**Background**

A toy brand that sells mostly online wants a small light-up toy robot for children from six up, as a desk toy and a small present. It is a cheap product, so cost matters in every piece, yet it should feel solid when it comes out of the parcel. Returns come from broken limbs, joints gone loose and dead electronics. Volume is 200,000 a year.

**Goals**

- A robot with a large head, two arms and two legs, posed by hand at neck, shoulders, elbows, wrists, hips and knees. It holds any pose it is given.
- Head and wrists turn all the way round. The head nods 15° each way, the arms swing 25° all round at the shoulder, elbows bend 60° either way, legs swing 45° forward and back, and knees bend 20° each way.
- Two eyes glow behind one window in the face. The robot plays sounds and repeats a few spoken words.
- A button wakes it, and pressing it must not push the head out of its pose. A touch on the face gets an answer.

**Constraints**

- At most 130 mm tall; 150 to 200 g with cells.
- Stands unaided, upright, on a surface tilted 8°.
- 4.5 V supply from replaceable cells that any shop sells; at least 5 hours of lit eyes per set.
- Toy safety to EN 71-1, ASTM F963 and IEC 62115. The cells are reached only with a tool, and the cover's fastener stays with the cover. Limbs stay on under a straight pull of 90 N.
- Still works after a 1 m drop, and the cells stay in.
- Indoor use, dry.
- The maker is a general toy firm with plastics moulding, metal casting, sewing, printing, painting and assembly halls. Its suppliers cover electronics, springs, pressings, turned parts, textiles and packaging.

## Design

## What the brief comes down to

Three demands pull against each other: weight in a small body, electronics in a body that twists everywhere, and joints that hold a pose yet survive a 90 N pull. The load cases are:

- **Button press.** A 1 N switch high on the head, 35.6 mm above the neck's centre, asks 1 × 35.6 = 36 mN·m of the neck.
- **Raised leg.** About 32 g at 33 mm from the hip asks 0.032 × 9.81 × 33 = 10 mN·m.
- **Limb pull.** 90 N along an arm or leg.
- **Drop.** Three loose cells strike their contacts.

## Everything electric goes in the head

| Choice | Alternative | Why it loses |
|---|---|---|
| Cells, board, lamps and speaker all in the head | Cells in the torso | Leads would pass a neck that turns without end, through a 4.2 mm stem |
| Three LR44 cells, a stack 16.2 mm long | Three AAA cells | 44.5 mm long; the head is 35.6 mm wide and 43.2 mm high inside, and board and window cross its 46.1 mm of depth |
| Zinc face, torso and boots | All ABS | Torso and boots, about 100 g, would fall to 100 × (1.4/0.9) × (1.05/6.7) = 24 g; with a lighter face too, the robot would weigh under 100 g |
| Soft rubber pressed on each ball | Ball gripped by the painted shells | Grip would hang on paint thickness and casting tolerance |

No wire crosses a joint, and none joins the two halves of the head. The price is a heavy head. Zinc boots of about 30 g each bring the mass centre down to an estimated 57 mm above the sole. With the mass centre over the hips, it tips backward first, over heels 13.7 mm behind them, at atan(13.7/57) = 13.5°.

The height is 75.5 mm to the neck's ball, 20 mm to the head's middle and 22.3 mm to the crown: 117.8 mm.

## Joints that hold a pose

Neck, shoulders and hips share a 7 mm ball on a stem or cone, with one TPU cup behind it. The cup's four lands are squeezed 0.3 mm at the neck and a little less in the torso, where the pockets' radius is 0.1 mm larger. Crossed grooves give the rubber room to bulge. Each shell's rim stands 0.1 mm back from the seam, so the screw bosses seat first and the squeeze doesn't depend on how tight the screws are.

Knees turn on a ribbed TPU bush. In each forearm one TPU ring presses on both the elbow's ball and the wrist's peg.

| Joint | Hold checked | Needs, mN·m | Gives, mN·m (estimate) |
|---|---|---|---|
| Neck | button press | 36 | 90 |
| Shoulder | 4 g arm held level, 25 mm out | 1 | 80 |
| Elbow | 3 g forearm and hand, 13 mm out | 0.4 | 25 |
| Wrist | hand, nearly balanced | under 0.1 | 5 |
| Hip | raised leg | 10 | 80 |
| Knee | 30 g boot, 12 mm out | 4 | 50 |

The shells set the travel. A shoulder's mouth opens 64.5° from its axis and the arm's cone takes 34°, which leaves 30°. The neck's mouth is 57.5° and the stud's skirt 36°, which leaves 21° of nod.

## Keeping the limbs on

The zinc mouth of each shoulder is 6.5 mm across, and each hip's slot narrows to about 6 mm under the ball, so a 7 mm ball can't come out while the torso is shut. The shoulder's overlap is only 0.25 mm a side, so how far a pull pries the halves apart has to be worked out. The elbow is harder, because its socket is two ABS halves. A 90 N pull pries each half with 45 × tan 39° = 36 N. A rib in each half ties the screw's post or tube to the end walls, and two heels at the cuff stop the halves rocking about their one screw.

## Light, sound and touch

Two 3 mm green lamps stand on spacers and enter a green reflector as the head closes. A diffusing green lens makes the whole window glow. A 20 mm speaker faces a grille at the back, and a 4 mm microphone sits behind a small port, in a soft sleeve that keeps the shell's rattle from it.

The zinc face is itself the touch electrode. A coil spring on the board presses on the head of a screw threaded into the casting, so there is no wire to solder there. The face therefore isn't grounded. The rear shell is ABS, which lets the cell contacts press straight into it.

## Pieces and how they are made

At 200,000 a year every shaped piece earns a hard tool, and each shell is designed to draw straight off its core.

| Pieces | Material | Process | What it asks of the shape |
|---|---|---|---|
| Face, torso halves, boot halves | zinc | die casting, tumbled, painted | 0.9 mm walls, drafted bosses, cored pilots |
| Rear head, door, button, forearms | ABS, green | injection moulding | 1.4 mm main walls (1.1 mm in the button), no paint |
| Visor frame; reflector; ear caps | ABS | injection moulding; frame sprayed silver | a slide for the ear caps |
| Lens | polycarbonate | injection moulding | gate hidden in the frame |
| Upper arms, thighs | acetal | injection moulding | balls cored from both sides |
| Neck stud | PA6-GF30 | injection moulding | split through its axis |
| Cups, bushes, rings, sleeve | TPU | injection moulding | simple cores |
| Hands | soft PVC | injection moulding | fingers parallel to the draw |
| Cell contacts | phosphor bronze | stamping, nickel | bends across the grain |
| Touch spring | spring steel | coiling, tinned | takes solder |
| Board | FR4 | etched, two layers | voice chip, amplifier and lamps on one board |

Bought parts are the cells, lamps, spacers, speaker, microphone, switch, a four-way plug and socket, sixteen 2 mm tapping screws in two lengths, and the door's M2 screw, insert and washer. The only leads are four, from speaker and microphone to the plug.

## Cells that stay put

Shoulders in the bay stop the stack 0.2 mm past its ends, so a drop loads the plastic before it can bend a contact flat. The door hooks in at one end and closes with an M2 screw in a brass insert, because that thread is used at every change of cells. A nylon washer under the door keeps the screw with it.

## Building and opening it

1. Screw frame, lens and reflector into the face. Fit speaker, microphone, button, contacts and board in the rear shell, and test at 4.5 V.
2. Lay ear caps and neck stud in the face, close the rear shell and drive four screws. Fit cells and door.
3. Close each forearm round its ring, upper arm and hand. Close each boot round its bush and thigh.
4. Lay legs, arms and head in the torso's front, put on the back and drive two screws.

A buyer opens only the cell door.

## Check against the brief

| Target | Verdict |
|---|---|
| At most 130 mm tall | Met: 117.8 mm |
| 150 to 200 g | Estimated 175 g; to be weighed |
| Head and wrists all round; nod 15° | Met: full turns; 21° facing forward. Less over a shoulder, where the jaw meets it: to be measured, and the shoulder lowered if under 15° is left |
| Shoulder 25°, elbow 60° | Met: 30°, 70° |
| Hip 45°, knee 20° | Met: 60°, 25° |
| Holds any pose; button doesn't move head | To be tested, also after long squeeze and play, which slacken TPU; the neck has 2.5 times the torque needed on paper |
| Stands at 8° | To be tested; 13.5° backward from the estimated mass centre |
| Eyes, sounds, talk-back, button, touch | Lamps, speaker, microphone, switch and touch spring provided; voice chip and amplifier aren't in the model yet; touch sensitivity to be tested |
| 4.5 V | Met: 3 × 1.5 V |
| 5 h of lit eyes | To be tested; 120 mAh / (2 × 5 mA) = 12 h for the lamps alone, less at this drain |
| Cells behind a tool, fastener captive | Tool: met, by the M2 screw; the washer's grip on it to be tested |
| 90 N pull | Open: stiffer forearms and a harder core in the hands' pegs first, then to be tested; the elbow is estimated to let go at 96 N as it is |
| 1 m drop | Open: thicker hip stems first, then to be tested |
| Safety standards | To be tested |
| Cheap | Not costed; pieces, tools and assembly to be priced before release |

**Weak spots still open**

- The elbow's 6 N is a thin margin on an estimate. The forearm's halves must be stiffer, by a second screw or a glass-filled grade.
- A press on the button tips a robot that stands free: 1 N × 111 mm = 111 mN·m, against 1.7 N × 21 mm = 36 mN·m from its weight over the toes. A hand has to steady it. The toy brand has yet to be asked about that; otherwise the button must move to the crown.
- The soft hand's peg sees 90 N / 11 mm² = 8 MPa and will stretch, so it needs a harder core and belongs in the same pull test.
- Slim limbs are weak sideways. A 4.2 mm acetal stem yields at 65 MPa × 7.3 mm³ = 0.47 N·m. Once the hip is at its stop, that is 0.47 / 0.0395 = 12 N on the sole. Thicker stems would cost swing and widen the slots. But a 1 m drop on one boot can exceed 12 N, so the hip's must grow; it has 15° of swing to spare.

design.py (build123d, millimetres) builds the pieces and their assembly, and ends with product, the parts list, where each made piece names the folder of its shop programs. Part 1 of 2:

FILE: design.py
"""Light-up alloy toy robot: eleven friction joints, posed by hand. Lamps, sound and cells are all in the head.

Each shell is its skin less its room. The skin is what the mould's cavity forms; the room, open toward the seam, is what its core forms.
"""
import math
from bisect import bisect
from collections import namedtuple
from functools import cache
from itertools import accumulate

from build123d import *


# A sculpted body about the x axis. across and corners say how full it is (2 round, 5 nearly square);
# the corners are back top, front top, front bottom and back bottom.
Pebble = namedtuple("Pebble", "half front back bottom waist top across corners")

# ---- All shells
DRAFT, BOSS_DRAFT, ROUNDNESS = 1.5, 1.2, 0.15
WALL, ZINC_WALL = 1.4, 0.9
SEAM = 0.1  # each rim stands back by this, so that the spigots seat first and the screws load the joints
PLAY = 0.1
SCREW_D, PILOT_D, CLEAR_D, RECESS_D = 2, 1.6, 2.3, 4.3  # pan-head tapping screws
LONG_SCREW, SHORT_SCREW = 8, 6
ZINC_PILOT_D = 1.85  # at its mouth; it tapers to 1.7
BOSS_D, TUBE_D = 4.1, 6.6  # round a pilot and round a recess
SPIGOT_D, SPIGOT_H = 3.4, 1  # locates one shell in the other
SCREW_SEAT = 2.8  # from a seam to the face under the screw's head

# ---- Ball joints
BALL_D, STEM_D, ROOT_R = 7, 4.2, 0.4  # an acetal stem bears 0.47 N m; its root is rounded
DIMPLE_D, DIMPLE_WEB = 2.4, 1.4  # cores each ball from both sides
CUP = [(4.55, -0.2), (4.5, 1.7), (3.5, 3.4), (1.9, 4.5), (0, 4.55)]  # the friction cup's outside: radius, height over the ball's centre
CUP_LIP = (3.9, -0.7)  # two lips reach past the ball's middle and snap over it
CUP_NOTCH_HALF, CUP_NOTCH_TOP, CUP_FLAT = 2.2, 0.3, 4.35  # a thigh swings between the lips; two flats clock the cup
CUP_GROOVE_W, CUP_GROOVE_CLEAR = 2, 0.2  # two crossed grooves leave four lands, and room for them to bulge
CUP_SQUEEZE = 0.3  # in TPU of 70 Shore A the neck slips at about 90 mN m; a press on the button asks for 36
CUP_EASE = 0.1  # the torso's pockets are so much wider, and its four balls slip at about 80 mN m
POCKET_LEAD, MOUTH_BEVEL = 0.25, 4  # a chamfer round each pocket; degrees by which a mouth's edge clears the stem's root
SOCKET_HALF = 5.8  # the block round a cup

# ---- Head, about the middle of its seam
HEAD = Pebble(23.1, 22.1, 26.3, -23.7, -4, 22.3, 3.1, (2.35, 1.9, 5.7, 2.6))
HEAD_SIDE, SIDE_WALL = 19, 1.2  # the flat under each ear cap
NECK_TILT, NECK_BOW = 15, 21  # sideways the jaw meets the shoulders; fore and aft the head meets the stud's skirt
NECK_DROP, NECK_MOUTH = 20, 57.5  # the ball's centre, and the mouth's half angle
NECK_RIBS, NECK_FLOOR = (1.6, 4.1), -0.3  # x of the ribs behind the cup's lands; the floor that they stand on, from the ball's centre
HEAD_SCREWS = [(s * x, z) for x, z in ((11.8, 17.5), (11.2, -18.4)) for s in (1, -1)]
CROWN_TIE_W, CROWN_TIE_LEAN = 3.8, 30  # a web joins each top boss to the crown, square to its wall
CROWN_VENTS, CROWN_VENT_D = [(s * x, z) for x, z in ((6.7, 17.6), (7.7, 14.2)) for s in (1, -1)], 1.5
SCOOP_Y = (5.6, 9.4)  # from here the top and the bottom recesses lie open to crown and jaw, and leave no feather edge
SNOUT_X, SNOUT_Z, SNOUT_FRONT, SNOUT_W, SNOUT_H = 7.7, -20.2, -18.7, 7.4, 4.6
VISOR_HALF, VISOR_TOP, VISOR_BOTTOM, VISOR_SAG, VISOR_ARCH, VISOR_R = 17, 15.1, -4.6, 2.5, 1.1, 3.8
FRAME_BORDER, FRAME_PROUD = 2.2, 0.5
FRAME_DEPTH, FRAME_BACK, FRAME_WALL = 2.3, -8, 1.1
FRAME_TAB_X, FRAME_TAB_W, FRAME_TAB_REACH = 5.8, 4.5, 1.6
LENS_FRONT, LENS_BACK = 0.6, 1.9  # under the skin
EYE_X, EYE_Z = 6.6, 4.8
TOWER_D, TOWER_BORE_D, TOWER_FUNNEL_D = 7.2, 4.8, 6.4  # each lamp enters a tower as the head is closed
REFLECTOR_BACK, REFLECTOR_T, REFLECTOR_SCREWS = -2.5, 1.3, (17.3, -8)  # y, thickness, z
REFLECTOR_LUG_W, REFLECTOR_LUG_T = 10, 2
EAR_Y, EAR_Z, EAR_R = 2.5, -0.6, 17.4
EAR_TIP, EAR_TAIL_T, EAR_TAIL_FACE = (-19.6, -16.6), 1.05, 20.2
EAR_TAIL_SPREAD, EAR_RIDGE_SPREAD = (50, 32), (20, 27)
EAR_RIDGE = [(21.5, 19.6), (21.4, 19.9), (9.5, 24.3)]  # radius, x
EAR_DOME = [(17.5, 19.4), (16.8, 20.4), (15.8, 20.6), (15, 21.8), (13.9, 22.1), (10.6, 24.3), (8.9, 24.7), (8.5, 25.4),
            (7.3, 26.8), (6.1, 27), (5.5, 27.8), (4, 28.2), (3.6, 27.9), (0, 28.2)]  # radius, x
EAR_ROOM = [(13.4, 18), (13.3, 20.6), (9.8, 22.9), (7.6, 23.6), (5.2, 25.7), (0, 26.6)]
EAR_RELIEF = (15.9, 19.2)  # z of the bevel along which the rear shell slides in under the caps
EAR_RING, EAR_SINK = 12.4, 0.5  # the ring of slots and dimples, and their depth
EAR_SLOTS, EAR_SLOT_W = [(21, 37), (80, 120), (163, 179)], 1.6  # degrees up from the front
EAR_DIMPLES, EAR_DIMPLE_D = (56, 68, 132, 144), 1.3
EAR_BEADS, EAR_BEAD_RING, EAR_BEAD_X, EAR_BEAD_D = (13, 19.5, 26, 32.5), 14.3, 21.9, 1.1
EAR_TAB_END, EAR_TAB_W, EAR_TAB_T = 13.1, 9, 2
EAR_PEG_X, EAR_PEG_Z, EAR_PEG_D = 16, 3, 3.4
BUTTON_Z, BUTTON_D, BUTTON_DOME_Y = 15.6, 7.2, 17.2
BUTTON_WING, BUTTON_WING_T = 5.2, 1.3
BUTTON_PLAY = 0.4  # before it meets the switch, so that no sum of tolerances holds the switch down

# ---- Inside the back of the head
CELL_D, CELL_H, CELLS = 11.6, 5.4, 3  # IEC LR44
CELL_Y, CELL_Z, BAY_HALF = 17.5, -7, 10.4
BAY_FLOOR = CELL_Y - CELL_D / 2 - 0.05
STOP_HALF, STOP_LEAD = 8.25, 0.8  # shoulders beside each contact take the cells' shock 0.2 past the stack's ends
SIGN_X, SIGN_L, SIGN_W, SIGN_SINK = 5.4, 4, 0.9, 0.2  # polarity signs in the floor, to IEC 62115
DOOR_X, DOOR_W, DOOR_H, DOOR_R, DOOR_LEDGE = -0.6, 25.6, 15.6, 4, 20.5
DOOR_SCREW_X, DOOR_EAR_W, DOOR_T = 14.2, 6.4, 1.2
TONGUE_W, TONGUE_L = 4.4, 1.5
DOOR_THREAD, DOOR_SCREW_L, INSERT_D, INSERT_L = 2, 6, 3, 4  # an M2 screw in a brass insert, for it is opened at each change of cells
RETAINER_D, RETAINER_T = 4, 0.4  # a washer under the door keeps its screw captive
CONTACT_T, CONTACT_R, CONTACT_W = 0.2, 0.5, 6.2
CONTACT_FOOT, CONTACT_NOSE, CONTACT_TIP, CONTACT_RAMP = 0.6, 9, 3.1, 45  # the bends' heights over the floor; the lead-in's length and angle
CONTACT_PRELOAD = 0.9  # 2 N, or 0.7 N on cells that are 1.2 short in all; at the shoulders the blade has 0.47% of strain
CONTACT_TAIL, CONTACT_TAIL_W, CONTACT_BARB = 6, 5.4, 0.25
CONTACT_PIN, CONTACT_PIN_W, CONTACT_HOLE_D = 11.2, 1.2, 1.6  # the tail ends in a pin that is soldered in the board
CONTACT_BACKING, CONTACT_SLIT = 4, 0.25  # the rib under the floor that the tail bears on, and the slit between it and the end wall
SPEAKER_Y, SPEAKER_Z, SPEAKER_DUCT_D = 9.2, 1, 17.6
GRILLE_D, GRILLE_PITCH, GRILLE_ROWS = 1.8, 3.1, ((4.2, 5), (7, 4))  # z and count
MIC_X, MIC_Y, MIC_Z, MIC_PORT_D = -14.7, 16.5, -13.2, 1.2
SLEEVE_D, SLEEVE_L, SLEEVE_LIP, SLEEVE_SQUEEZE = 5.4, 2.4, 0.7, 0.1  # the microphone's soft sleeve
BOARD_Y, BOARD_T, BOARD_HALF, BOARD_BOTTOM, BOARD_TOP = 1.6, 1, 13, -13.7, 12.4
BOARD_NECK_HALF, BOARD_NECK_TOP, BOARD_SCREW_X, BOARD_SCREW_Z, BOARD_HOLE_D = 6, 19.8, 9.2, 9.7, 2.2
BOARD_REST_X = 3.1  # two ribs behind the lower edge keep a press on the button from tipping the board
WIRE_D, WIRE_PITCH, WIRE_LOOP_Y = 0.5, 0.8, -7  # 30 AWG
SOCKET_X, SOCKET_Z = -8.6, -11.25  # the socket for speaker and microphone, on the board's open front
TOUCH_D, TOUCH_WIRE, TOUCH_COILS, TOUCH_FREE, TOUCH_FITTED, TOUCH_HOLE_D = 3.6, 0.3, 3, 4.5, 2.7, 2  # from the board to the lower reflector screw's head

# ---- Torso, standing over the origin
CHEST = Pebble(16.2, 13.8, 11.5, 46.5, 60, 69.3, 2.5, (2.5, 2.5, 2.25, 2.25))
PELVIS = Pebble(12.5, 9, 9, 40, 47, 54, 2.5, (2.25, 2.25, 2, 2))
NECK_Z, COLLAR_TOP, COLLAR_D, NECK_SHELF = 75.5, 69.6, 10, 66.8
NECK_SQUARE, NECK_FOOT = 4.4, (7.6, 5.8, 2.2)
NECK_SKIRT, NECK_SKIRT_ANGLE = (5.4, 6.8), 36  # the cone on which the head's mouth lands, from the ball's centre
NECK_TAB_T, NECK_BOSS_D = 2.6, 5.4  # the upper torso screw clamps the stud's tab
SHOULDER_X, SHOULDER_Z, SHOULDER_FACE, SHOULDER_HALF, SHOULDER_R = 15.6, 64.3, 18.1, 5.4, 2.4
SHOULDER_MOUTH = 64.5  # half angle: the arm swings 30 degrees all round
HIP_X, HIP_Z, HIP_R = 11.75, 46, 7
HIP_SLOT_HALF, HIP_SLOT_TOP = 2.4, -1.3
HIP_SEAT, HIP_ROOT_R = 62, 0.8  # degrees from the plumb line to where the ball bears
HIP_SWING, HIP_SPREAD, HIP_CROSS = 60, 20, 3  # to the ends of the slot, and to its outer and inner wall
BELT_Z, BELT_R, BELT_H = 45.9, 10.5, 2.6
CHEST_PANEL = [(0.45, 57, 3.2, 5.8), (0.95, 58, 1.7, 4.2)]  # height over the skin, lower end, half width there and at the neck
STUDS = [((12.3, -10.2, 64.6), (0.45, -0.85, 0.22)), ((9.5, -7.9, 48.9), (0.4, -0.9, -0.1))]  # on chest and waist: tip and direction
STUD_SKIRT_D = 6.8
STUD = [(6.3, -6.3), (2.7, -1.1), (2, -0.9), (1.4, -0.2), (0, 0)]
TORSO_SCREWS = [(0, 60.5), (0, 46.5)]

# ---- Arms: upper arm, forearm and hand each lie along their own x
ARM_LENGTH, ARM_COLLAR_R, KNUCKLE_R, KNUCKLE_HALF = 15.4, 2.5, 3.6, 2.2
ARM_CONE = 34  # from each ball to its collar; it is the stop, and leaves a neck as thick as a stem
KNUCKLE_BORE_D = 2.4  # cores the knuckle from below
FOREARM_LENGTH = 13
FOREARM = [(0, -5), (2.4, -4.2), (4.9, -0.8), (7, 3.4), (7.7, 7.2), (7.6, 11.2)]  # radius, along
CUFF_R, CUFF_RECESS = 7.8, 0.6
ELBOW_BEND, ELBOW_SLOT = 70, 35  # the slot's half angle
STRAP = [(1.2, -2.6), (4.5, -1), (4.3, 2), (4.6, 6.8), (0.9, 6.8), (0.4, 1.2)]  # a plate that runs from the rivet down the outer side
STRAP_H, RIVET_X, RIVET_D = 0.5, 2.7, 3.2
KEY_X, KEY_L, KEY_H, KEY_FACE, KEY_T = 8, 6, 2.6, 7.5, 1.5  # the step in the forearm's seam
FOREARM_SCREW_X, FOREARM_SEAT, FOREARM_TUBE_D = 6.5, 4.2, 6.3
FOREARM_RIBS = (1, 2.4)  # in top and bottom: they keep the elbow's lips shut on the ball under a pull; the top's is thin, for it lies behind a face that shows
HEEL_Y, HEEL_D, HEEL_CLEAR = 4, 1.2, 0.05  # two heels on the top's collar keep the halves from rocking open about their screw
FOREARM_HOLLOW = [(2.1, 3.2), (3.3, 5.9), (10.7, 5.9)]  # half its plan, between the elbow's wall and the wrist's
WRIST_D, WRIST_HEAD_D, WRIST_COLLAR, WRIST_HEAD_L, WRIST_BORE_D = 4.2, 6.2, 1.5, 1.4, 1.7
RING_D, RING_L, RING_POST_D = 6.5, 4, 4  # a soft ring on the screw's post presses 0.3 into the wrist's peg
SADDLE_X, SADDLE_HALF, SADDLE_SQUEEZE = 2.3, 3, 0.35  # its saddle wraps the elbow's ball, which slips at about 25 mN m
DRUM_R, PALM_X = 6.1, 5.1
FINGER_RING, FINGER_SPREAD = 4.25, 68
FINGERS = [(0, 1.3), (FINGER_SPREAD, 0), (180, 0.9), (-FINGER_SPREAD, 0)]  # degrees round the palm, and how much shorter; all parallel to the pull
FINGER = [(1.7, -1), (1.64, 3.6), (1.5, 3.9), (1.44, 8), (1.26, 8.3), (1.22, 10.6)]  # radius, from the palm
KNUCKLE_PIN_X, KNUCKLE_PIN_D, KNUCKLE_PIN_OUT = 6.1, 2.5, 2.2

# ---- Legs: the boot about the point of its sole under the knee, the thigh about the knee
KNEE_Z, KNEE_R, KNEE_HALF, KNEE_SWING = 24.5, 6.9, 3.45, 25
CHEEK = [(7, 3.7), (5.9, 5.8), (3.6, 7.3)]  # radius, across
HUB = [(4.9, 5), (4.7, 7.4), (2.9, 9.1)]  # radius, across
HUB_BOSS_D = 7
PIVOT_D, PIVOT_FLAT, KNEE_EYE_D, KNEE_SEAT = 4.8, 2, 7, 5.2  # the flat keys the bush
CHEEK_GAP, PIVOT_LEAD = KNEE_HALF + 1.5 * PLAY, 0.3  # from the seam to each cheek, which the pivot holds apart; the chamfer on its end
BUSH_D, BUSH_L, BUSH_RIBS, BUSH_RIB_D, BUSH_SQUEEZE = 6.6, 6.4, 6, 1.2, 0.2  # only its ribs touch the eye: the knee slips at about 50 mN m
LUG_HALF, LUG_REACH, STOP_D, STOP_RING = 1.3, 9.2, 2.7, 8.6  # the knee's stops
SHIN = [(2, 11.1, -13, 11.6), (10, 10.9, -11.6, 11.2), (18, 10.2, -9.9, 10.6), (25, 9.4, -8.5, 10), (33, 8.4, -6.9, 9.2)]  # z, half width, front, back
FOOT = [(-1, 10.6, -17, 13.8), (5, 10.5, -16, 13.5), (11, 10.1, -13.2, 11.9), (16, 9.6, -10, 9.8), (21, 9, -7.4, 8.4)]
BOOT_FULLNESS, SOLE_DRAFT = 6.5, 0.7
FLOOR_DRAFT = 1.8  # inside, the floor rises from the seam, so that the core draws out
SHIN_EDGE = [(-13, 23.2), (-2, 4.5)]  # its lower edge, y and z
SHIN_TOP, SHIN_BROW, SHIN_SLOPE = 30.4, -5.6, 39
SHIN_PADS = [(0.3, 7.7, 21, 28.6), (0.75, 6.7, 22.4, 27.2)]  # height, half width, from and to z
SHIN_PAD_BEVEL = 12
TOE = Pebble(11.3, 8.6, 8.6, -7, 2.4, 11.2, 4, (2.3, 2.3, 2.3, 2.3))
TOE_Y, TOE_CREASE = -12.7, -12.1
TOE_ROOM = [(-1, 1.7), (6.3, 1.4), (8.6, -0.9), (14, -1.1), (14, -13), (-1, -13)]  # its plan, from the crease
TOE_PADS = [(0.4, 7, -25, 120), (0.8, 5.7, 24, 85), (1.2, 4.7, 32, 78), (0.7, 4.7, 9, 17), (0.7, 4.7, -5, 3)]  # height, half width, from and to degrees over the toe
BOOT_SCREW = (-8.5, 5.9)  # y, z
THIGH_DEPTH, THIGH_STEP = 5, 10
THIGH_NECK = [(9.6, 6.5, 4.6), (11.4, 6.1, 4.55), (13.4, 4.9, 4.45), (15, 4.4, 4.4)]  # height over the knee, width, depth

# ---- The pose, in degrees
HEAD_TURN, HEAD_LEAN, HEAD_NOD = 11, -1.3, 7
LEG_TURN = 7
LEFT_ARM = dict(forward=20, down=14, roll=25, bend=47, wrist=14)
RIGHT_ARM = dict(forward=26, down=-10, roll=-2, bend=66, wrist=14)

# ---- Bought parts
SPEAKER_D, SPEAKER_H, SPEAKER_RIM, SPEAKER_GASKET, SPEAKER_TRAY, SPEAKER_FLOOR, SPEAKER_MAGNET = 20, 4, 1.6, 0.5, 2, 14.6, 10
SWITCH_W, SWITCH_H, SWITCH_BODY, SWITCH_PLUNGER, SWITCH_PINS, SWITCH_HOLE_D, SWITCH_TRAVEL = 6, 5, 3.5, 3.5, (6.5, 4.5), 1.1, 0.25
LAMP_D, LAMP_FLANGE, LAMP_LEGS, LAMP_PITCH, LAMP_HOLE_D = 3, 3.8, 12.5, 2.54, 0.9
SPACER_D, SPACER_L = 4, 10.5
SOCKET_SIZE, PLUG_SIZE, PLUG_TOP, PLUG_PITCH, PLUG_GRIP = (6, 2.9, 4.25), (5, 2.2, 5), 6.3, 1, 0.04  # JST SH, 4 ways, top entry
MIC_D = 4  # diameter of the can
MIC_H = 1.5  # height of the can, without terminals and cloth (0.2)
MIC_FELT = 2.6  # diameter of the dust cloth
MIC_PORT = 0.5  # sound hole under the cloth
MIC_PITCH = 1.7  # between the terminals
MIC_PAD = 0.9  # solder pad
MIC_PAD_T = 0.2  # how far the solder stands out behind
MIC_PIN_D = 0.4  # pin diameter (a capsule without pins: within the solder)
MIC_PIN_L = 0.2  # how far the pins stand out behind (without pins: the solder's height)

X, Y, Z = Vector(1, 0, 0), Vector(0, 1, 0), Vector(0, 0, 1)
SIDES = (1, -1)
FOREARM_TOPS = ("Forearm top-1", "Right forearm top-1")
CUT, KEEP = Mode.SUBTRACT, Mode.INTERSECT
STANDING = (Align.CENTER, Align.CENTER, Align.MIN)


# ================================================================ Shapes that recur
def tan(degrees):
    return math.tan(math.radians(degrees))


def polar(radius, degrees):
    return radius * math.cos(math.radians(degrees)), radius * math.sin(math.radians(degrees))


def quarter(fullness):
    """A quarter of an oval of size 1, from (1, 0) to (0, 1). A share of a true circle gives its flats their draft."""
    ways = [polar(1, k / 2) for k in range(181)]
    return [(c * (r := ROUNDNESS + (1 - ROUNDNESS) / (abs(c) ** fullness + s ** fullness) ** (1 / fullness)), s * r) for c, s in ways]


def evenly(points, count):
    """count + 1 points at even steps along a line of points."""
    points = [Vector(p) for p in points]
    run = [0, *accumulate((b - a).length for a, b in zip(points, points[1:]))]
    spots = [(bisect(run, s := run[-1] * k / count) - 1, s) for k in range(1, count)]
    return [points[0], *(points[i] + (points[i + 1] - points[i]) * ((s - run[i]) / (run[i + 1] - run[i])) for i, s in spots), points[-1]]


def oval(a0, a, a1, b0, b, b1, corners):
    """Points round an outline that runs from a0 to a1 and from b0 to b1, and is widest at a and b."""
    reaches = ((a1 - a, b1 - b, 1), (a0 - a, b1 - b, -1), (a0 - a, b0 - b, 1), (a1 - a, b0 - b, -1))
    fine = [(a + da * u, b + db * v) for (da, db, way), n in zip(reaches, corners) for u, v in quarter(n)[::way][1:]]
    start = len(fine) * 7 // 8
    return evenly(fine[start:] + fine[:start + 1], 36)[:-1]


def lofted(sections):
    return Solid.make_loft([Wire([Edge.make_spline(points, periodic=True, parameters=list(range(len(points) + 1)))]) for points in sections])


@cache
def pebble(body, grow=0.0):
    """The surface of a Pebble, or one so far outside or inside it."""
    outline = oval(-body.front - grow, 0, body.back + grow, body.bottom - grow, body.waist, body.top + grow, body.corners)
    side = [(x, size) for x, size in quarter(body.across) if size > 0.12]
    stations = evenly([(-x, size) for x, size in side] + side[::-1][1:], 16)
    return lofted([[(s.X * (body.half + grow), p.X * s.Y, body.waist + (p.Y - body.waist) * s.Y) for p in outline] for s in stations])


def column(rows, grow=0.0):
    """A smooth upright body through rows of z, half width, front and back."""
    outlines = [(z, oval(half + grow, 0, -half - grow, front - grow, (front + back) / 2, back + grow, [BOOT_FULLNESS] * 4)) for z, half, front, back in rows]
    return lofted([[(p.X, p.Y, z) for p in outline] for z, outline in outlines])


def facing(at, along):
    """The plane through a point, square to a direction. Its x runs with x, or with y when it faces along x."""
    along = Vector(along).normalized()
    across = Y if abs(along.X) > 0.9 else X
    return Plane(at, x_dir=across - along * across.dot(along), z_dir=along)


def put(at, along):
    return facing(at, along).location


def pin(at, along, d, length, flare=-DRAFT):
    """A drafted pin or hole, d across where it starts."""
    plane = facing(at, along)
    return Solid.make_cone(d / 2, d / 2 + length * tan(flare), length, plane) if flare else Solid.make_cylinder(d / 2, length, plane)


def bar(at, along, width, height, length, r=0.4, flare=-DRAFT):
    """A drafted bar or pocket with round corners, width by height where it starts."""
    start, grow = facing(at, along), 2 * length * tan(flare)
    with BuildPart() as part:
        with BuildSketch(start):
            RectangleRounded(width, height, r)
        with BuildSketch(start.offset(length)):
            RectangleRounded(width + grow, height + grow, r)
        loft(ruled=True)
    return part.part


def prism(plane, corners, length, taper=0.0):
    with BuildPart() as part:
        with BuildSketch(plane):
            with BuildLine():
                Polyline(*corners, close=True)
            make_face()
        extrude(amount=length, dir=plane.z_dir, taper=taper)
    return part.part


def turned(at, along, profile, ring=False):
    """A body of revolution through points of radius and height; unless it is a ring, it is closed along its axis."""
    ends = [(0, p[1]) for p in (profile[-1], profile[0]) if p[0] and not ring]
    with BuildPart() as part:
        with BuildSketch(Plane.XZ):
            with BuildLine():
                Polyline(*profile, *ends, close=True)
            make_face()
        revolve(axis=Axis.Z)
    return put(at, along) * Rot(0, 0, 40) * part.part


def ball(at, along, d):
    return put(at, along) * Rot(0, 0, 40) * Solid.make_sphere(d / 2)


def beyond(along, level):
    """All that lies past a level along a direction."""
    return put(Vector(along) * level, along) * Solid.make_box(300, 300, 150, Plane((-150, -150, 0)))


def slab(half, draft=1):
    """All between two sides, half from the middle at the seam and drafted away from it."""
    far = half - 40 * tan(draft)
    return prism(Plane.XY.offset(-50), [(half, 0), (far, 40), (-far, 40), (-half, 0), (-far, -40), (far, -40)], 150)


def shell(skin, room):
    with BuildPart() as part:
        add(skin)
        add(room, mode=CUT)
    return part.part


def mirrored(piece):
    with BuildPart() as part:
        add(mirror(piece, Plane.YZ, mode=Mode.PRIVATE))
    return part.part


def dimples(at, along):
    return [pin(Vector(at) + along * s * DIMPLE_WEB / 2, along * s, DIMPLE_D - 0.2, BALL_D / 2, 2) for s in SIDES]


def ball_stud(length, root):
    """A ball on a stem that runs down z, with a radius at its root."""
    r, notch = STEM_D / 2, -math.sqrt(BALL_D ** 2 - STEM_D ** 2) / 2
    with BuildPart() as stud:
        with BuildSketch(Plane.XZ.rotated((0, 0, 40))) as side:
            with BuildLine():
                ThreePointArc((0, BALL_D / 2), (BALL_D / 2, 0), (r, notch))
                Polyline((r, notch), (r, -length), (0, -length), (0, BALL_D / 2))
            make_face()
            fillet(side.vertices().sort_by_distance((r, notch, 0))[0], root)
        revolve(axis=Axis.Z)
    return stud.part


def cup_place(at, along):
    """The place of a friction cup that lies behind a ball along a direction; its flats face the two shells."""
    return Plane(at, x_dir=Y.cross(along), z_dir=along).location


def cup_flats(half):
    return prism(Plane.YZ.offset(-6), [(half + 0.02, -2), (half - 0.05, 5), (0.05 - half, 5), (-half - 0.02, -2)], 12)


def socket(at, along, way, seat, ease=0.0):
    """The pocket for a cup, chamfered in the shell on that side of the seam, and a cone on which the ball bears so many degrees from its stem."""
    outline = [(r + ease * (r > 0), z) for r, z in CUP]
    (rim, low), lip, key = outline[0], CUP_LIP[1] - 0.05, CUP_NOTCH_HALF - PLAY
    sine, cosine = polar(1, seat)[::-1]
    with BuildPart() as part:
        add(turned((0, 0, 0), Z, [(2, lip - 0.05), (CUP_LIP[0] + ease, lip), (rim, low - 0.05), *outline[1:]]))
        add(cup_flats(CUP_FLAT + ease), mode=KEEP)
        add([prism(Plane.XZ.offset(-s), [(-key, -3), (key, -3), (key, low - 0.1), (-key, low - 0.1)], 7 * s, -0.7) for s in SIDES], mode=CUT)
        add(turned((0, 0, 0), Z, [((BALL_D / 2 + 0.01 + z * cosine) / sine, z) for z in (-3, 0)]))
        half = [(r - 0.2, z) for r, z in outline[:3]] + [(outline[3][0] - 0.1, outline[3][1] - 0.2)]
        half[0] = (rim - 0.2, low + 0.3)
        start = Plane((0, way * (SEAM + POCKET_LEAD + 0.2), 0), x_dir=X * way, z_dir=-Y * way)
        add(prism(start, half + [(-r, z) for r, z in half[::-1]], POCKET_LEAD + 0.25, -45))
    return cup_place(at, along) * part.part


def mouth_wall(half_angle, far):
    """One wall of the opening in which a stem swings, along the opening and across it. Its edge is bevelled, so that the stop lies further out."""
    return [polar(2, half_angle + MOUTH_BEVEL), polar(BALL_D / 2, half_angle + MOUTH_BEVEL), polar(BALL_D / 2 + 0.5, half_angle), polar(far, half_angle)]


def mouth(at, along, half_angle):
    """The cone in which a stem swings; its wall is the joint's stop."""
    return turned(at, along, [(r, z) for z, r in mouth_wall(half_angle, 9)])


def boss(at, along):
    """A screw boss that runs from the seam to the wall; its spigot stands over the seam, in the other shell."""
    at = Vector(at)
    with BuildPart() as part:
        add(pin(at + along * SEAM, along, BOSS_D, 30, BOSS_DRAFT))
        add(pin(at - along * SPIGOT_H, along, SPIGOT_D - PLAY, 2 * SPIGOT_H, DRAFT))
        add(pin(at - along * SPIGOT_H, along, ZINC_PILOT_D, LONG_SCREW - 1, -0.7), mode=CUT)
    return part.part


def screw_tube(at, along):
    """The tube round a screw's recess, with a seat for the other shell's spigot."""
    at = Vector(at)
    with BuildPart() as part:
        add(pin(at + along * SEAM, along, TUBE_D, 30, BOSS_DRAFT))
        add(pin(at, along, SPIGOT_D + 2 * PLAY, SPIGOT_H), mode=CUT)
        add(pin(at, along, CLEAR_D, SCREW_SEAT + 0.5, 0), mode=CUT)
    return part.part


def recess(at, along, seat=SCREW_SEAT):
    return pin(Vector(at) + along * seat, along, RECESS_D, 25, BOSS_DRAFT)


def cup_skin():
    with BuildPart() as skin:
        add(turned((0, 0, 0), Z, [CUP_LIP, *CUP]))
        add(cup_flats(CUP_FLAT), mode=KEEP)
    return skin.part


def cup_room():
    with BuildPart() as room:
        Box(CUP_GROOVE_W, 12, 12)
        Box(12, CUP_GROOVE_W, 12)
        add(ball((0, 0, 0), Z, BALL_D + 2 * CUP_GROOVE_CLEAR), mode=KEEP)
        add(ball((0, 0, 0), Z, BALL_D - 2 * CUP_SQUEEZE))
        add(bar((0, 0, CUP_NOTCH_TOP), -Z, 2 * CUP_NOTCH_HALF, 12, 3, flare=DRAFT))
        add(beyond(-Z, -CUP_LIP[1]))
    return room.part


def make_socket_cup():
    return shell(cup_skin(), cup_room())


# ================================================================ Head
@cache
def helmet(grow=0.0):
    """The head's outside, with a flat for each ear cap."""
    with BuildPart() as part:
        add(pebble(HEAD, grow))
        add(slab(HEAD_SIDE + max(grow, -SIDE_WALL)), mode=KEEP)
    return part.part


def visor(inset, draft=1):
    """The visor's outline, so far in from the frame's edge, drawn through the face with draft."""
    with BuildPart() as part:
        for y in (-0.5, -30):
            less = inset - (y + 16) * tan(draft)
            half, top, bottom = VISOR_HALF - less, VISOR_TOP - less, VISOR_BOTTOM + less
            low, high = bottom + VISOR_SAG * (half / VISOR_HALF) ** 2, top - VISOR_ARCH * (half / VISOR_HALF) ** 2
            with BuildSketch(Plane.XZ.offset(-y)) as outline:
                with BuildLine():
                    Line((-half, low), (-half, high))
                    ThreePointArc((-half, high), (0, top), (half, high))
                    Line((half, high), (half, low))
                    ThreePointArc((half, low), (0, bottom), (-half, low))
                make_face()
                fillet(outline.vertices(), VISOR_R - less)
        loft(ruled=True)
    return part.part


def neck_block(along):
    """A floor with the ball's seat, and on it two ribs and a roof that hold half of the neck's cup."""
    floor, seam = NECK_FLOOR - NECK_DROP, along.Y * SEAM
    with BuildPart() as block:
        add(bar((0, seam, floor - 3), along, 2 * SOCKET_HALF, 6, 28, flare=0.6))
        add(bar((0, seam, -NECK_DROP), along, 2 * NECK_RIBS[1], 2 * SOCKET_HALF, 28, flare=0.6))
        add(bar((0, 0, floor + 2.2), along, 2 * NECK_RIBS[0], 4.2, 29, flare=-0.6), mode=CUT)
    return block.part


def head_seam(way):
    """What the two head shells share along their seam: the neck's socket and mouth, and a notch for each ear's tab."""
    notches = [bar((s * (EAR_PEG_X + 1), 0, EAR_PEG_Z), X * s, EAR_TAB_T + 2 * PLAY, EAR_TAB_W + 2 * PLAY, 5, r=0.1, flare=0) for s in SIDES]
    return [socket((0, 0, -NECK_DROP), Z, way, NECK_MOUTH + MOUTH_BEVEL + 2), mouth((0, 0, -NECK_DROP), -Z, NECK_MOUTH), *notches]


def crown_tie(x, z):
    """The web between a top boss and the crown; it keeps clear of the pilot hole."""
    with BuildPart() as web:
        add(bar((0, BOSS_D / 2, 0), Z, CROWN_TIE_W, BOSS_D, 22, flare=BOSS_DRAFT))
        add(pin((0, 0, 0), Z, SPIGOT_D, 22), mode=CUT)
    return put((x, -SEAM, z), -Y) * Rot(0, 0, -math.copysign(CROWN_TIE_LEAN, x)) * web.part


@cache
def face_skin():
    with BuildPart() as skin:
        add(helmet())
        add([bar((s * SNOUT_X, SNOUT_FRONT, SNOUT_Z), Y, SNOUT_W, SNOUT_H, 8, r=2, flare=1) for s in SIDES])
    return skin.part


@cache
def face_room():
    lug = REFLECTOR_BACK - REFLECTOR_LUG_T
    with BuildPart() as room:
        add(helmet(-ZINC_WALL))
        add(visor(0))
        add(beyond(Y, -SEAM))
        add(neck_block(-Y), mode=CUT)
        add([boss((x, 0, z), -Y) for x, z in HEAD_SCREWS], mode=CUT)
        add([bar((x, -0.6, z - 3.6), -Y, 3, 4.4, 22, flare=BOSS_DRAFT) for x, z in HEAD_SCREWS if z < 0], mode=CUT)  # ties the low bosses to the jaw
        add([crown_tie(x, z) for x, z in HEAD_SCREWS if z > 0], mode=CUT)
        add([pin((0, lug, z), -Y, BOSS_D, 22, 0.6) for z in REFLECTOR_SCREWS], mode=CUT)
        add([pin((0, lug + 0.1, z), -Y, ZINC_PILOT_D, SHORT_SCREW - 0.6, -0.7) for z in REFLECTOR_SCREWS])
        for cutter in head_seam(-1):
            add(cutter)
    return room.part


def make_face_shell():
    return shell(face_skin(), face_room())


def door_outline(grow, start, flare):
    """The cell door's plan with its screw ear, from a level outward."""
    with BuildPart() as part:
        add(bar((DOOR_X, start, CELL_Z), Y, DOOR_W + 2 * grow, DOOR_H + 2 * grow, 10, r=DOOR_R + grow, flare=flare))
        add(bar((DOOR_SCREW_X - 2, start, CELL_Z), Y, DOOR_EAR_W + 4 + 2 * grow, DOOR_EAR_W + 2 * grow, 10, r=2.6 + grow, flare=flare))
    return part.part


def cell_bay():
    """The room for the stack between its four shoulders, a channel for each contact, and in the floor a plus, a cell's outline and a minus."""
    floor, signs = Vector(0, BAY_FLOOR, CELL_Z), Vector(0, BAY_FLOOR - SIGN_SINK, CELL_Z)
    with BuildPart() as bay:
        for y, lead in ((BAY_FLOOR, 0), (DOOR_LEDGE - 2, 0), (DOOR_LEDGE + 0.5, STOP_LEAD)):
            draft = 2 * (y - BAY_FLOOR) * tan(0.6)
            with BuildSketch(facing((0, y, CELL_Z), Y)):
                RectangleRounded(2 * (STOP_HALF + lead) + draft, CELL_D + 0.4 + draft, 0.4)
        loft(ruled=True)
        add(bar(floor, Y, 2 * BAY_HALF, CONTACT_W + 0.8, 12, flare=0.6))
        for x, width, height in ((SIGN_X, SIGN_L, SIGN_W), (SIGN_X, SIGN_W, SIGN_L), (-SIGN_X, SIGN_L, SIGN_W), (0.4, 2.6, 7.6), (-0.9, 1.8, 5.6)):
            add(bar(signs + X * x, Y, width, height, 1, r=0.2, flare=10))
    return bay.part


@cache
def rear_head_skin():
    with BuildPart() as skin:
        add(helmet())
        add([recess((x, 0, z), Y) for x, z in HEAD_SCREWS], mode=CUT)
        add([bar((x, SCOOP_Y[z < 0] + 10, z), (x / 2, 0, z), RECESS_D - 0.2, 20, 6, r=1.8, flare=0) for x, z in HEAD_SCREWS], mode=CUT)
        add(door_outline(PLAY, DOOR_LEDGE, 1), mode=CUT)
        add(cell_bay(), mode=CUT)
        add(pin((DOOR_SCREW_X, DOOR_LEDGE + 0.1, CELL_Z), -Y, INSERT_D, INSERT_L + 1.6, -0.5), mode=CUT)
        add(pin((DOOR_SCREW_X, DOOR_LEDGE - RETAINER_T, CELL_Z), Y, RETAINER_D + 2 * PLAY, 1, DRAFT), mode=CUT)
    return skin.part


@cache
def rear_head_room():
    board_top, seat = BOARD_Y + BOARD_T, SLEEVE_D / 2 - SLEEVE_SQUEEZE
    with BuildPart() as room:
        add(helmet(-WALL))
        add(beyond(-Y, -SEAM))
        # speaker: a duct to the grille, with a seat for the rim
        add(pin((0, SPEAKER_Y - 2, SPEAKER_Z), Y, SPEAKER_D + 2.4, 22, 0.8), mode=CUT)
        add(pin((0, SPEAKER_Y - 3, SPEAKER_Z), Y, SPEAKER_D + 0.3, 3, -1))
        add(pin((0, SPEAKER_Y - 1, SPEAKER_Z), Y, SPEAKER_DUCT_D + 1, 22, -0.8) & helmet(-WALL))
        # cell bay, the door's ledge and its screw boss
        add(bar((0, BAY_FLOOR - WALL, CELL_Z), Y, 2 * BAY_HALF + 2.6, CELL_D + 3, 18, r=3.2, flare=0.6), mode=CUT)
        add(bar((0, DOOR_LEDGE - 1.3, CELL_Z), Y, 2 * HEAD.half, DOOR_H + 2.8, 9, r=3, flare=1), mode=CUT)
        add(bar((DOOR_SCREW_X + 0.8, DOOR_LEDGE - INSERT_L - 2.7, CELL_Z), Y, 8, 2 * INSERT_D, 13, flare=0.6), mode=CUT)
        add(neck_block(Y) - bar((0, BAY_FLOOR, CELL_Z), Y, 20, CELL_D + 3, 20), mode=CUT)
        add([screw_tube((x, 0, z), Y) for x, z in HEAD_SCREWS], mode=CUT)
        add(pin((0, board_top + SWITCH_H + BUTTON_WING_T + BUTTON_PLAY, BUTTON_Z), Y, BUTTON_D + 2.6, 20, 0.8), mode=CUT)
        add(pin((MIC_X, MIC_Y - SLEEVE_L - 0.3, MIC_Z), Y, SLEEVE_D + 2.2, 12, 0.6), mode=CUT)
        for s in SIDES:
            add(pin((s * BOARD_SCREW_X, board_top, BOARD_SCREW_Z), Y, BOSS_D, 24, 0.7), mode=CUT)
            add(pin((s * BOARD_SCREW_X, board_top - 0.1, BOARD_SCREW_Z), Y, PILOT_D, SHORT_SCREW + 2, -0.7))
            add(bar((s * (EAR_PEG_X + 0.6), EAR_TAB_T / 2 + PLAY, EAR_PEG_Z), Y, 5, EAR_PEG_D + 0.2, 24, flare=0.7), mode=CUT)
            add(bar((s * (BAY_HALF - 1), BAY_FLOOR - 0.9, CELL_Z - CELL_D / 2 - 1.5), Y, 4.4, 3, 14, flare=0.7), mode=CUT)  # ties the bay to a screw's tube
            add(bar((s * (BAY_HALF - 0.7), BAY_FLOOR - CONTACT_BACKING, CELL_Z), Y, 1.7, CONTACT_TAIL_W - 0.6, CONTACT_BACKING, flare=0.7), mode=CUT)
            add(bar((s * (BAY_HALF - CONTACT_SLIT + 1.3), BAY_FLOOR + 0.15, CELL_Z), -Y, 2.6, CONTACT_TAIL_W, CONTACT_BACKING + 1, r=0.05, flare=0.6))
            add(bar((s * BOARD_REST_X, board_top, BOARD_BOTTOM + 0.7), Y, 1.3, 3.8, BAY_FLOOR - board_top - 0.5, flare=0.7), mode=CUT)
        add(bar((DOOR_X - DOOR_W / 2 - 0.7, DOOR_LEDGE - 7, CELL_Z), Y, TONGUE_L + 0.9, TONGUE_W + 0.5, DOOR_T + 7.1, flare=-0.7))
        add(pin((0, SPEAKER_Y - 3, BUTTON_Z), Y, BUTTON_D + 0.4, 22, -0.7))
        add(turned((MIC_X, MIC_Y, MIC_Z), Y, [(seat + 0.04, -3), (seat - 0.02, 0), (1.45, 0), (1.35, 2.5), (MIC_PORT_D / 2 + 0.1, 3), (MIC_PORT_D / 2 - 0.05, 9)]))
        add([pin(((k - (count - 1) / 2) * GRILLE_PITCH, DOOR_LEDGE - 2, z), Y, GRILLE_D, 9, -1) for z, count in GRILLE_ROWS for k in range(count)])
        add([pin((x, SPEAKER_Y - 2, z), Y, CROWN_VENT_D + 0.2, 14, -0.7) for x, z in CROWN_VENTS])
        for cutter in head_seam(1):
            add(cutter)
        add([pin((s * EAR_PEG_X, 1.5, EAR_PEG_Z), -Y, EAR_PEG_D, 3, -3) for s in SIDES], mode=CUT)
    return room.part


def make_rear_head():
    return shell(rear_head_skin(), rear_head_room())


@cache
def frame_skin():
    middle, height = (VISOR_TOP + VISOR_BOTTOM) / 2, VISOR_TOP - VISOR_BOTTOM + 2 * FRAME_TAB_REACH
    with BuildPart() as skin:
        add([bar((s * FRAME_TAB_X, -5, middle), -Y, FRAME_TAB_W, height, 20, flare=-1) for s in SIDES])
        add(pebble(HEAD, -ZINC_WALL - 0.06), mode=KEEP)
        add(pebble(HEAD, FRAME_PROUD) & visor(PLAY))
    return skin.part


@cache
def frame_room():
    with BuildPart() as room:
        add(pebble(HEAD, 0.05 - LENS_FRONT) & visor(PLAY + FRAME_WALL))
        add(visor(FRAME_BORDER))
        add(pebble(HEAD, -FRAME_DEPTH))
        add(beyond(Y, FRAME_BACK))
    return room.part


def make_visor_frame():
    return shell(frame_skin(), frame_room())


@cache
def lens_skin():
    with BuildPart() as skin:
        add(pebble(HEAD, -LENS_FRONT))
        add(visor(FRAME_WALL + 2 * PLAY), mode=KEEP)
    return skin.part


@cache
def lens_room():
    with BuildPart() as room:
        add(pebble(HEAD, -LENS_BACK))
        add(beyond(Y, FRAME_BACK + 1))
    return room.part


def make_lens():
    return shell(lens_skin(), lens_room())


@cache
def reflector_skin():
    """A green tray whose rim presses the lens into the frame, with a tower for each lamp."""
    floor = REFLECTOR_BACK - REFLECTOR_T
    with BuildPart() as skin:
        add(visor(FRAME_WALL + 3 * PLAY))
        add(pebble(HEAD, -LENS_BACK - 0.05), mode=KEEP)
        add(visor(FRAME_BORDER + 0.3, draft=-0.6) & beyond(-Y, -floor), mode=CUT)
        add([pin((s * EYE_X, floor + 0.5, EYE_Z), -Y, TOWER_D, floor - BOARD_Y + SPACER_L + 2.9) for s in SIDES])
        for z, wall in zip(REFLECTOR_SCREWS, (VISOR_TOP - FRAME_BORDER - 0.6, VISOR_BOTTOM + FRAME_BORDER + 0.6)):
            end = z + math.copysign(BOSS_D / 2 + 0.3, z)
            add(bar((0, REFLECTOR_BACK + 1, (end + wall) / 2), -Y, REFLECTOR_LUG_W, abs(end - wall), REFLECTOR_LUG_T + 1, r=1.6))
    return skin.part


@cache
def reflector_room():
    flange, bore, mouth_r = REFLECTOR_BACK - BOARD_Y + SPACER_L + 1, TOWER_BORE_D / 2, LAMP_D / 2 + 0.25
    with BuildPart() as room:
        add(beyond(Y, REFLECTOR_BACK))
        for s in SIDES:
            add(turned((s * EYE_X, REFLECTOR_BACK, EYE_Z), -Y, [(TOWER_FUNNEL_D / 2, -0.1), (bore, 1), (bore - 0.1, flange - 0.1), (mouth_r, flange + 0.6), (mouth_r - 0.03, flange + 2)]))
        add([pin((0, REFLECTOR_BACK + 1, z), -Y, CLEAR_D, REFLECTOR_LUG_T + 2, 0) for z in REFLECTOR_SCREWS])
    return room.part


def make_reflector():
    return shell(reflector_skin(), reflector_room())


def ear_tail(above, below, face):
    """A kite from the cap's middle to the tail's tip; it leaves the rim so many degrees above and below the line to the tip."""
    centre, tip = Vector(EAR_Y, EAR_Z), Vector(EAR_TIP)
    way = math.degrees(math.atan2(tip.Y - EAR_Z, tip.X - EAR_Y))
    upper, lower = (centre + Vector(polar(EAR_R - 0.4, way + a)) for a in (-above, below))
    with BuildPart() as tail:
        with BuildSketch(Plane.YZ.offset(10)) as outline:
            with BuildLine():
                Polyline(centre, upper, tip, lower, close=True)
            make_face()
            fillet(outline.vertices().sort_by(Axis.X)[0], 1)
        extrude(amount=face - 10, dir=X)
    return tail.part


def ear_relief():
    """The slots and dimples in the dome's sloping ring."""
    with BuildPart() as relief:
        with BuildSketch(Plane.YZ.offset(EAR_DOME[0][1])):
            with Locations((EAR_Y, EAR_Z)):
                for start, end in EAR_SLOTS:
                    SlotArc(Edge.make_circle(EAR_RING, start_angle=180 - end, end_angle=180 - start), EAR_SLOT_W)
                with Locations(*[polar(EAR_RING, 180 - a) for a in EAR_DIMPLES]):
                    Circle(EAR_DIMPLE_D / 2)
        extrude(amount=8)
        add(turned((-EAR_SINK, EAR_Y, EAR_Z), X, [(EAR_R, 15), *EAR_DOME[4:6]]), mode=CUT)
    return relief.part


@cache
def ear_skin():
    """The left ear cap: a stepped dome with a ring of slots and dimples, and a ridged tail that lies on the cheek."""
    with BuildPart() as skin:
        add(ear_tail(*EAR_TAIL_SPREAD, EAR_TAIL_FACE))
        add(pebble(HEAD, EAR_TAIL_T), mode=KEEP)
        add(turned((0, EAR_Y, EAR_Z), X, [(EAR_R + 0.3, 10.5), *EAR_DOME]))
        add(ear_tail(*EAR_RIDGE_SPREAD, 30) & turned((0, EAR_Y, EAR_Z), X, EAR_RIDGE))
        add([ball((EAR_BEAD_X, EAR_Y - y, EAR_Z + z), X, EAR_BEAD_D) for y, z in (polar(EAR_BEAD_RING, a) for a in EAR_BEADS)])
        add(ear_relief(), mode=CUT)
    return skin.part


def ear_tab_hole():
    return pin((EAR_PEG_X, -EAR_TAB_T / 2 - 0.5, EAR_PEG_Z), Y, EAR_PEG_D + PLAY, 50, 0.5)


@cache
def ear_room():
    side = HEAD_SIDE + PLAY
    with BuildPart() as room:
        add(helmet(0.05))
        add(prism(Plane.XZ.offset(-30), [(0, -25), (side, -25), (side, EAR_RELIEF[0]), (side - 3, EAR_RELIEF[1]), (0, EAR_RELIEF[1])], 30))
        add(turned((0, EAR_Y, EAR_Z), X, EAR_ROOM))
        add(beyond(-X, -EAR_TAB_END))
        add(bar((EAR_TAB_END, 0, EAR_PEG_Z), X, EAR_TAB_T - 0.1, EAR_TAB_W - 0.1, 16, r=0.3, flare=0.5), mode=CUT)
    return room.part


def make_left_ear():
    with BuildPart() as ear:
        add(shell(ear_skin(), ear_room()))
        add(ear_tab_hole(), mode=CUT)
    return ear.part


def make_right_ear():
    return mirrored(make_left_ear())


def button_skin():
    """Along z from the face that presses the switch; two wings keep it in the head."""
    length = BUTTON_DOME_Y - (BOARD_Y + BOARD_T + SWITCH_H)
    r = BUTTON_D / 2 - length * tan(0.5)
    with BuildPart() as skin:
        with BuildSketch(Plane.XZ):
            with BuildLine():
                Polyline((0, length + r), (0, 0), (BUTTON_D / 2, 0), (r, length))
                RadiusArc((r, length), (0, length + r), -r)
            make_face()
        revolve(axis=Axis.Z)
        add(bar((0, 0, 0), Z, 2 * BUTTON_WING, 3, BUTTON_WING_T))
    return skin.part

def button_room():
    length = BUTTON_DOME_Y - (BOARD_Y + BOARD_T + SWITCH_H)
    with BuildPart() as room:
        add(turned((0, 0, 0), Z, [(BUTTON_D / 2 - 1.1, -1), (BUTTON_D / 2 - 1.3, length + 0.6), (1, length + 2)]))
        add(bar((0, 0, 0), Z, 8, 1.1, length + 3, flare=0.5), mode=CUT)
        add(beyond(-Z, 0))
    return room.part


def make_button():
    return shell(button_skin(), button_room())


@cache
def door_skin():
    with BuildPart() as skin:
        add(door_outline(0, DOOR_LEDGE, -1))
        add(pebble(HEAD), mode=KEEP)
        add(bar((DOOR_X - DOOR_W / 2, DOOR_LEDGE, CELL_Z), Y, 2 * TONGUE_L, TONGUE_W, DOOR_T))
        add(recess((DOOR_SCREW_X, DOOR_LEDGE, CELL_Z), Y, DOOR_T), mode=CUT)
    return skin.part


@cache
def door_room():
    with BuildPart() as room:
        add(bar((DOOR_X, DOOR_LEDGE - 1, CELL_Z), Y, DOOR_W - 2.2, DOOR_H - 2.4, 9, r=DOOR_R - 1.2))
        add(pebble(HEAD, -WALL), mode=KEEP)
        add(bar((0, CELL_Y + CELL_D / 2 + 2.5 * PLAY, CELL_Z), Y, 2 * STOP_HALF, 1, 4, flare=1), mode=CUT)  # a rib keeps the cells down
        add(pin((DOOR_SCREW_X, DOOR_LEDGE - 1, CELL_Z), Y, CLEAR_D, 3, 0))
        add(beyond(-Y, -DOOR_LEDGE))
    return room.part


def make_cell_door():
    return shell(door_skin(), door_room())


def sleeve_skin():
    return turned((0, 0, 0), Z, [(SLEEVE_D / 2 + 0.02, -SLEEVE_L), (SLEEVE_D / 2 - 0.02, -0.3), (SLEEVE_D / 2 - 0.3, 0)])


def sleeve_room():
    bore, port = MIC_D / 2 - SLEEVE_SQUEEZE, MIC_FELT / 2 + PLAY
    return turned((0, 0, 0), Z, [(bore + 0.03, -SLEEVE_L - 1), (bore, -SLEEVE_LIP), (port + 0.03, -SLEEVE_LIP), (port, 1)])


def make_mic_sleeve():
    """It grips the capsule and keeps the shell's rattle from it."""
    return shell(sleeve_skin(), sleeve_room())


def contact_line():
    """The corners of the fitted contact's middle line, y up from the bay's floor and z out from its end wall, and how far its blade leans."""
    reach, rise = BAY_HALF - CELLS * CELL_H / 2 - CONTACT_T + 0.08, CONTACT_NOSE - CONTACT_FOOT
    nose = Vector(CONTACT_NOSE, CONTACT_T / 2 + reach)
    corners = [Vector(-CONTACT_PIN, CONTACT_T / 2), Vector(CONTACT_FOOT, CONTACT_T / 2), nose, nose + Vector(polar(CONTACT_TIP, -CONTACT_RAMP))]
    return corners, math.degrees(math.atan2(reach, rise))


def tail_edge(side):
    """One edge of the contact, from its pin's end to the blade's shoulder: x and y. The pin runs on from the tail's -x edge; a barb bites into the bay's floor."""
    half, pin_edge = CONTACT_TAIL_W / 2, CONTACT_PIN_W - CONTACT_TAIL_W / 2
    barb = [(side * x, y) for x, y in ((half, -1.2), (half + CONTACT_BARB, -0.5), (half, -0.4), (half, 0), (CONTACT_W / 2, 0))]
    if side < 0:
        return [(-half, -CONTACT_PIN), *barb]
    return [(pin_edge - 0.5, -CONTACT_PIN), (pin_edge, 0.8 - CONTACT_PIN), (pin_edge, -CONTACT_TAIL - 1.5), (half, -CONTACT_TAIL), *barb]


def make_contact():
    corners, _ = contact_line()
    with BuildPart() as contact:
        with BuildLine(Plane.YZ):
            FilletPolyline(*[(p.X, p.Y) for p in corners], radius=CONTACT_R + CONTACT_T / 2)
        with BuildSketch(Plane.XZ.offset(CONTACT_PIN)):
            with Locations((0, CONTACT_T / 2)):
                Rectangle(CONTACT_W, CONTACT_T)
        sweep()
        add([prism(Plane.XY.offset(-1), [*tail_edge(s), (s * CONTACT_W, 0), (s * CONTACT_W, -CONTACT_PIN)], 2) for s in SIDES], mode=CUT)
    return contact.part


def board_corners():
    half = [(BOARD_HALF, BOARD_BOTTOM), (BOARD_HALF, BOARD_TOP), (BOARD_NECK_HALF, BOARD_TOP), (BOARD_NECK_HALF, BOARD_NECK_TOP)]
    return half + [(-x, y) for x, y in half[::-1]]


def contact_holes():
    """Where the pins of the plus and the minus contact pass through the board."""
    return [(s * (BAY_HALF - CONTACT_T / 2), CELL_Z - s * (CONTACT_TAIL_W - CONTACT_PIN_W) / 2) for s in SIDES]


def make_board():
    """Its parts face the visor, all but the switch; its x and y are the head's x and z."""
    with BuildPart() as board:
        with BuildSketch() as plan:
            Polygon(*board_corners(), align=None)
            fillet(plan.vertices(), 1)
            with Locations(*[(s * BOARD_SCREW_X, BOARD_SCREW_Z) for s in SIDES]):
                Circle(BOARD_HOLE_D / 2, mode=CUT)
            with Locations((0, BUTTON_Z)):
                with GridLocations(*SWITCH_PINS, 2, 2):
                    Circle(SWITCH_HOLE_D / 2, mode=CUT)
            with Locations(*[(s * EYE_X, EYE_Z) for s in SIDES]):
                with GridLocations(LAMP_PITCH, 1, 2, 1):
                    Circle(LAMP_HOLE_D / 2, mode=CUT)
            with Locations(*contact_holes()):
                Circle(CONTACT_HOLE_D / 2, mode=CUT)
            with Locations((0, REFLECTOR_SCREWS[1])):
                Circle(TOUCH_HOLE_D / 2, mode=CUT)
        extrude(amount=BOARD_T)
    return board.part


def make_touch_spring():
    """Soldered to the board; its free end seats on the dome of a screw that has cut its thread in the zinc face."""
    with BuildPart() as spring:
        Cylinder(TOUCH_D / 2, TOUCH_FITTED, align=STANDING)
        Cylinder(TOUCH_D / 2 - TOUCH_WIRE, TOUCH_FITTED, align=STANDING, mode=CUT)
    return spring.part


# ================================================================ Torso
def make_neck_stud():
    """A ball on a stem and a skirt that stops the head; under them a square neck in the torso's collar, a foot, and a tab that the upper torso screw clamps."""
    top, shelf, eye = COLLAR_TOP - NECK_Z + PLAY / 2, NECK_SHELF - NECK_Z - PLAY / 2, TORSO_SCREWS[0][1] - NECK_Z
    (z0, r0), (z1, r1) = (polar(reach, NECK_SKIRT_ANGLE) for reach in NECK_SKIRT)
    with BuildPart() as stud:
        add(ball_stud(z0, ROOT_R))
        add(turned((0, 0, 0), Z, [(r1, top), (r1, -z1), (r0, -z0), (STEM_D / 2 - 0.3, 1 - z0)]))
        with Locations((0, 0, shelf)):
            Box(NECK_SQUARE, NECK_SQUARE, top - shelf, align=STANDING)
        with Locations((0, 0, shelf - NECK_FOOT[2])):
            Box(*NECK_FOOT, align=STANDING)
        with BuildSketch(Plane.XZ):
            with Locations((0, eye)):
                Circle(NECK_FOOT[0] / 2)
                Rectangle(NECK_FOOT[0], shelf - eye, align=(Align.CENTER, Align.MIN))
                Circle(SPIGOT_D / 2 + PLAY, mode=CUT)
        extrude(amount=NECK_TAB_T / 2, both=True)
        add(dimples((0, 0, 0), Y) + dimples((0, 0, (top + shelf) / 2), Y), mode=CUT)
    return stud.part


def neck_clamp(way):
    """The upper screw's tube (way 1) or boss (way -1). Both stand back from the seam and seat on the stud's tab, for the spigot stops short."""
    at = torso_seats()[0]
    if way > 0:
        return screw_tube(at, Y)
    tip = at + Y * (SPIGOT_H - 2 * PLAY)
    with BuildPart() as part:
        add(pin((at.X, -NECK_TAB_T / 2, at.Z), -Y, NECK_BOSS_D, 20, 0.7))
        add(pin(tip, -Y, SPIGOT_D - PLAY, NECK_TAB_T + SPIGOT_H, 0.7))
        add(pin(tip, -Y, ZINC_PILOT_D, LONG_SCREW + 1, -0.6), mode=CUT)
    return part.part


def shoulder_block(side):
    with BuildPart() as block:
        for x, less in ((10, 0), (SHOULDER_FACE - 0.6, 0), (SHOULDER_FACE + 0.4, 0.8)):
            half, end = SHOULDER_HALF - less, SHOULDER_HALF - less - 0.2
            with BuildSketch(Plane.YZ.offset(side * x)) as outline:
                with Locations((0, SHOULDER_Z)):
                    Polygon((half, end), (0, half), (-half, end), (-half, -end), (0, -half), (half, -end), align=None)
                fillet(outline.vertices().filter_by(lambda v: abs(v.X) > 1), SHOULDER_R - less)
        loft(ruled=True)
        add(slab(SHOULDER_FACE), mode=KEEP)
    return block.part


def torso_seats():
    """Where the two screws' tubes begin."""
    return [Vector(x, y, z) for (x, z), y in zip(TORSO_SCREWS, (NECK_TAB_T / 2 - SEAM, 0))]


@cache
def torso_skin(way):
    """The outside of the front (way -1) or the back (way 1)."""
    with BuildPart() as skin:
        add(pebble(CHEST))
        add(pebble(PELVIS))
        add([ball((s * HIP_X, 0, HIP_Z), X, 2 * HIP_R) for s in SIDES])
        add([shoulder_block(s) for s in SIDES])
        add(turned((0, 0, COLLAR_TOP), Z, [(COLLAR_D / 2 + 0.8, -3), (COLLAR_D / 2, -0.15), (0, 0.03)]))
        with BuildSketch(Plane((0, 0, BELT_Z), x_dir=(0, -way, 0), z_dir=(-way, 0, 0))):
            with BuildLine():
                nose = ThreePointArc((BELT_R - 1, -BELT_H / 2), (BELT_R, 0), (BELT_R - 1, BELT_H / 2))
                Polyline(nose @ 1, (0, BELT_H / 2 + 0.6), (0, -BELT_H / 2 - 0.6), nose @ 0)
            make_face()
        revolve(axis=Axis.Z)
        if way > 0:
            add([recess(at, Y) for at in torso_seats()], mode=CUT)
            return skin.part
        for height, low, narrow, wide in CHEST_PANEL:
            outline = [(-narrow - 3, low - 3), (narrow + 3, low - 3), (wide + 3, 74), (-wide - 3, 74)]
            add(pebble(CHEST._replace(top=CHEST.top - height - 0.3), height) & prism(Plane.XZ.offset(1.4), outline, 14, 13))
        for (x, y, z), (u, v, w) in STUDS:
            add([turned((s * x, y, z), (s * u, v, w), STUD) & pin((s * (x - 0.8), y - 1, z - 0.4), Y, STUD_SKIRT_D, 11, DRAFT) for s in SIDES])
    return skin.part


def hip_slot(side, along):
    """The slot in which a thigh swings. Its outer wall slopes, so that the leg can spread."""
    corners = [(-HIP_SLOT_HALF, 0.3), (HIP_SLOT_HALF - 0.1, 0.3), (HIP_SLOT_HALF + 9 * tan(HIP_SPREAD), -9), (-HIP_SLOT_HALF - 0.2, -9)]
    start = Plane((side * HIP_X, -along.Y * 0.5, HIP_Z), x_dir=X * -along.Y, z_dir=along)
    with BuildPart() as slot:
        add(prism(start, [(-along.Y * side * x, z) for x, z in corners], 12, 0.7))
        roof = [(-1, 1), (CUP[0][0] - 1, 1), (2 * HIP_R - CUP[0][0] + 1, 2 * HIP_SLOT_TOP - 1), (12, -10), (-1, -10)]
        add(prism(Plane.YZ.offset(side * HIP_X - 8), [(along.Y * y, HIP_Z + z) for y, z in roof], 16), mode=KEEP)
    return slot.part
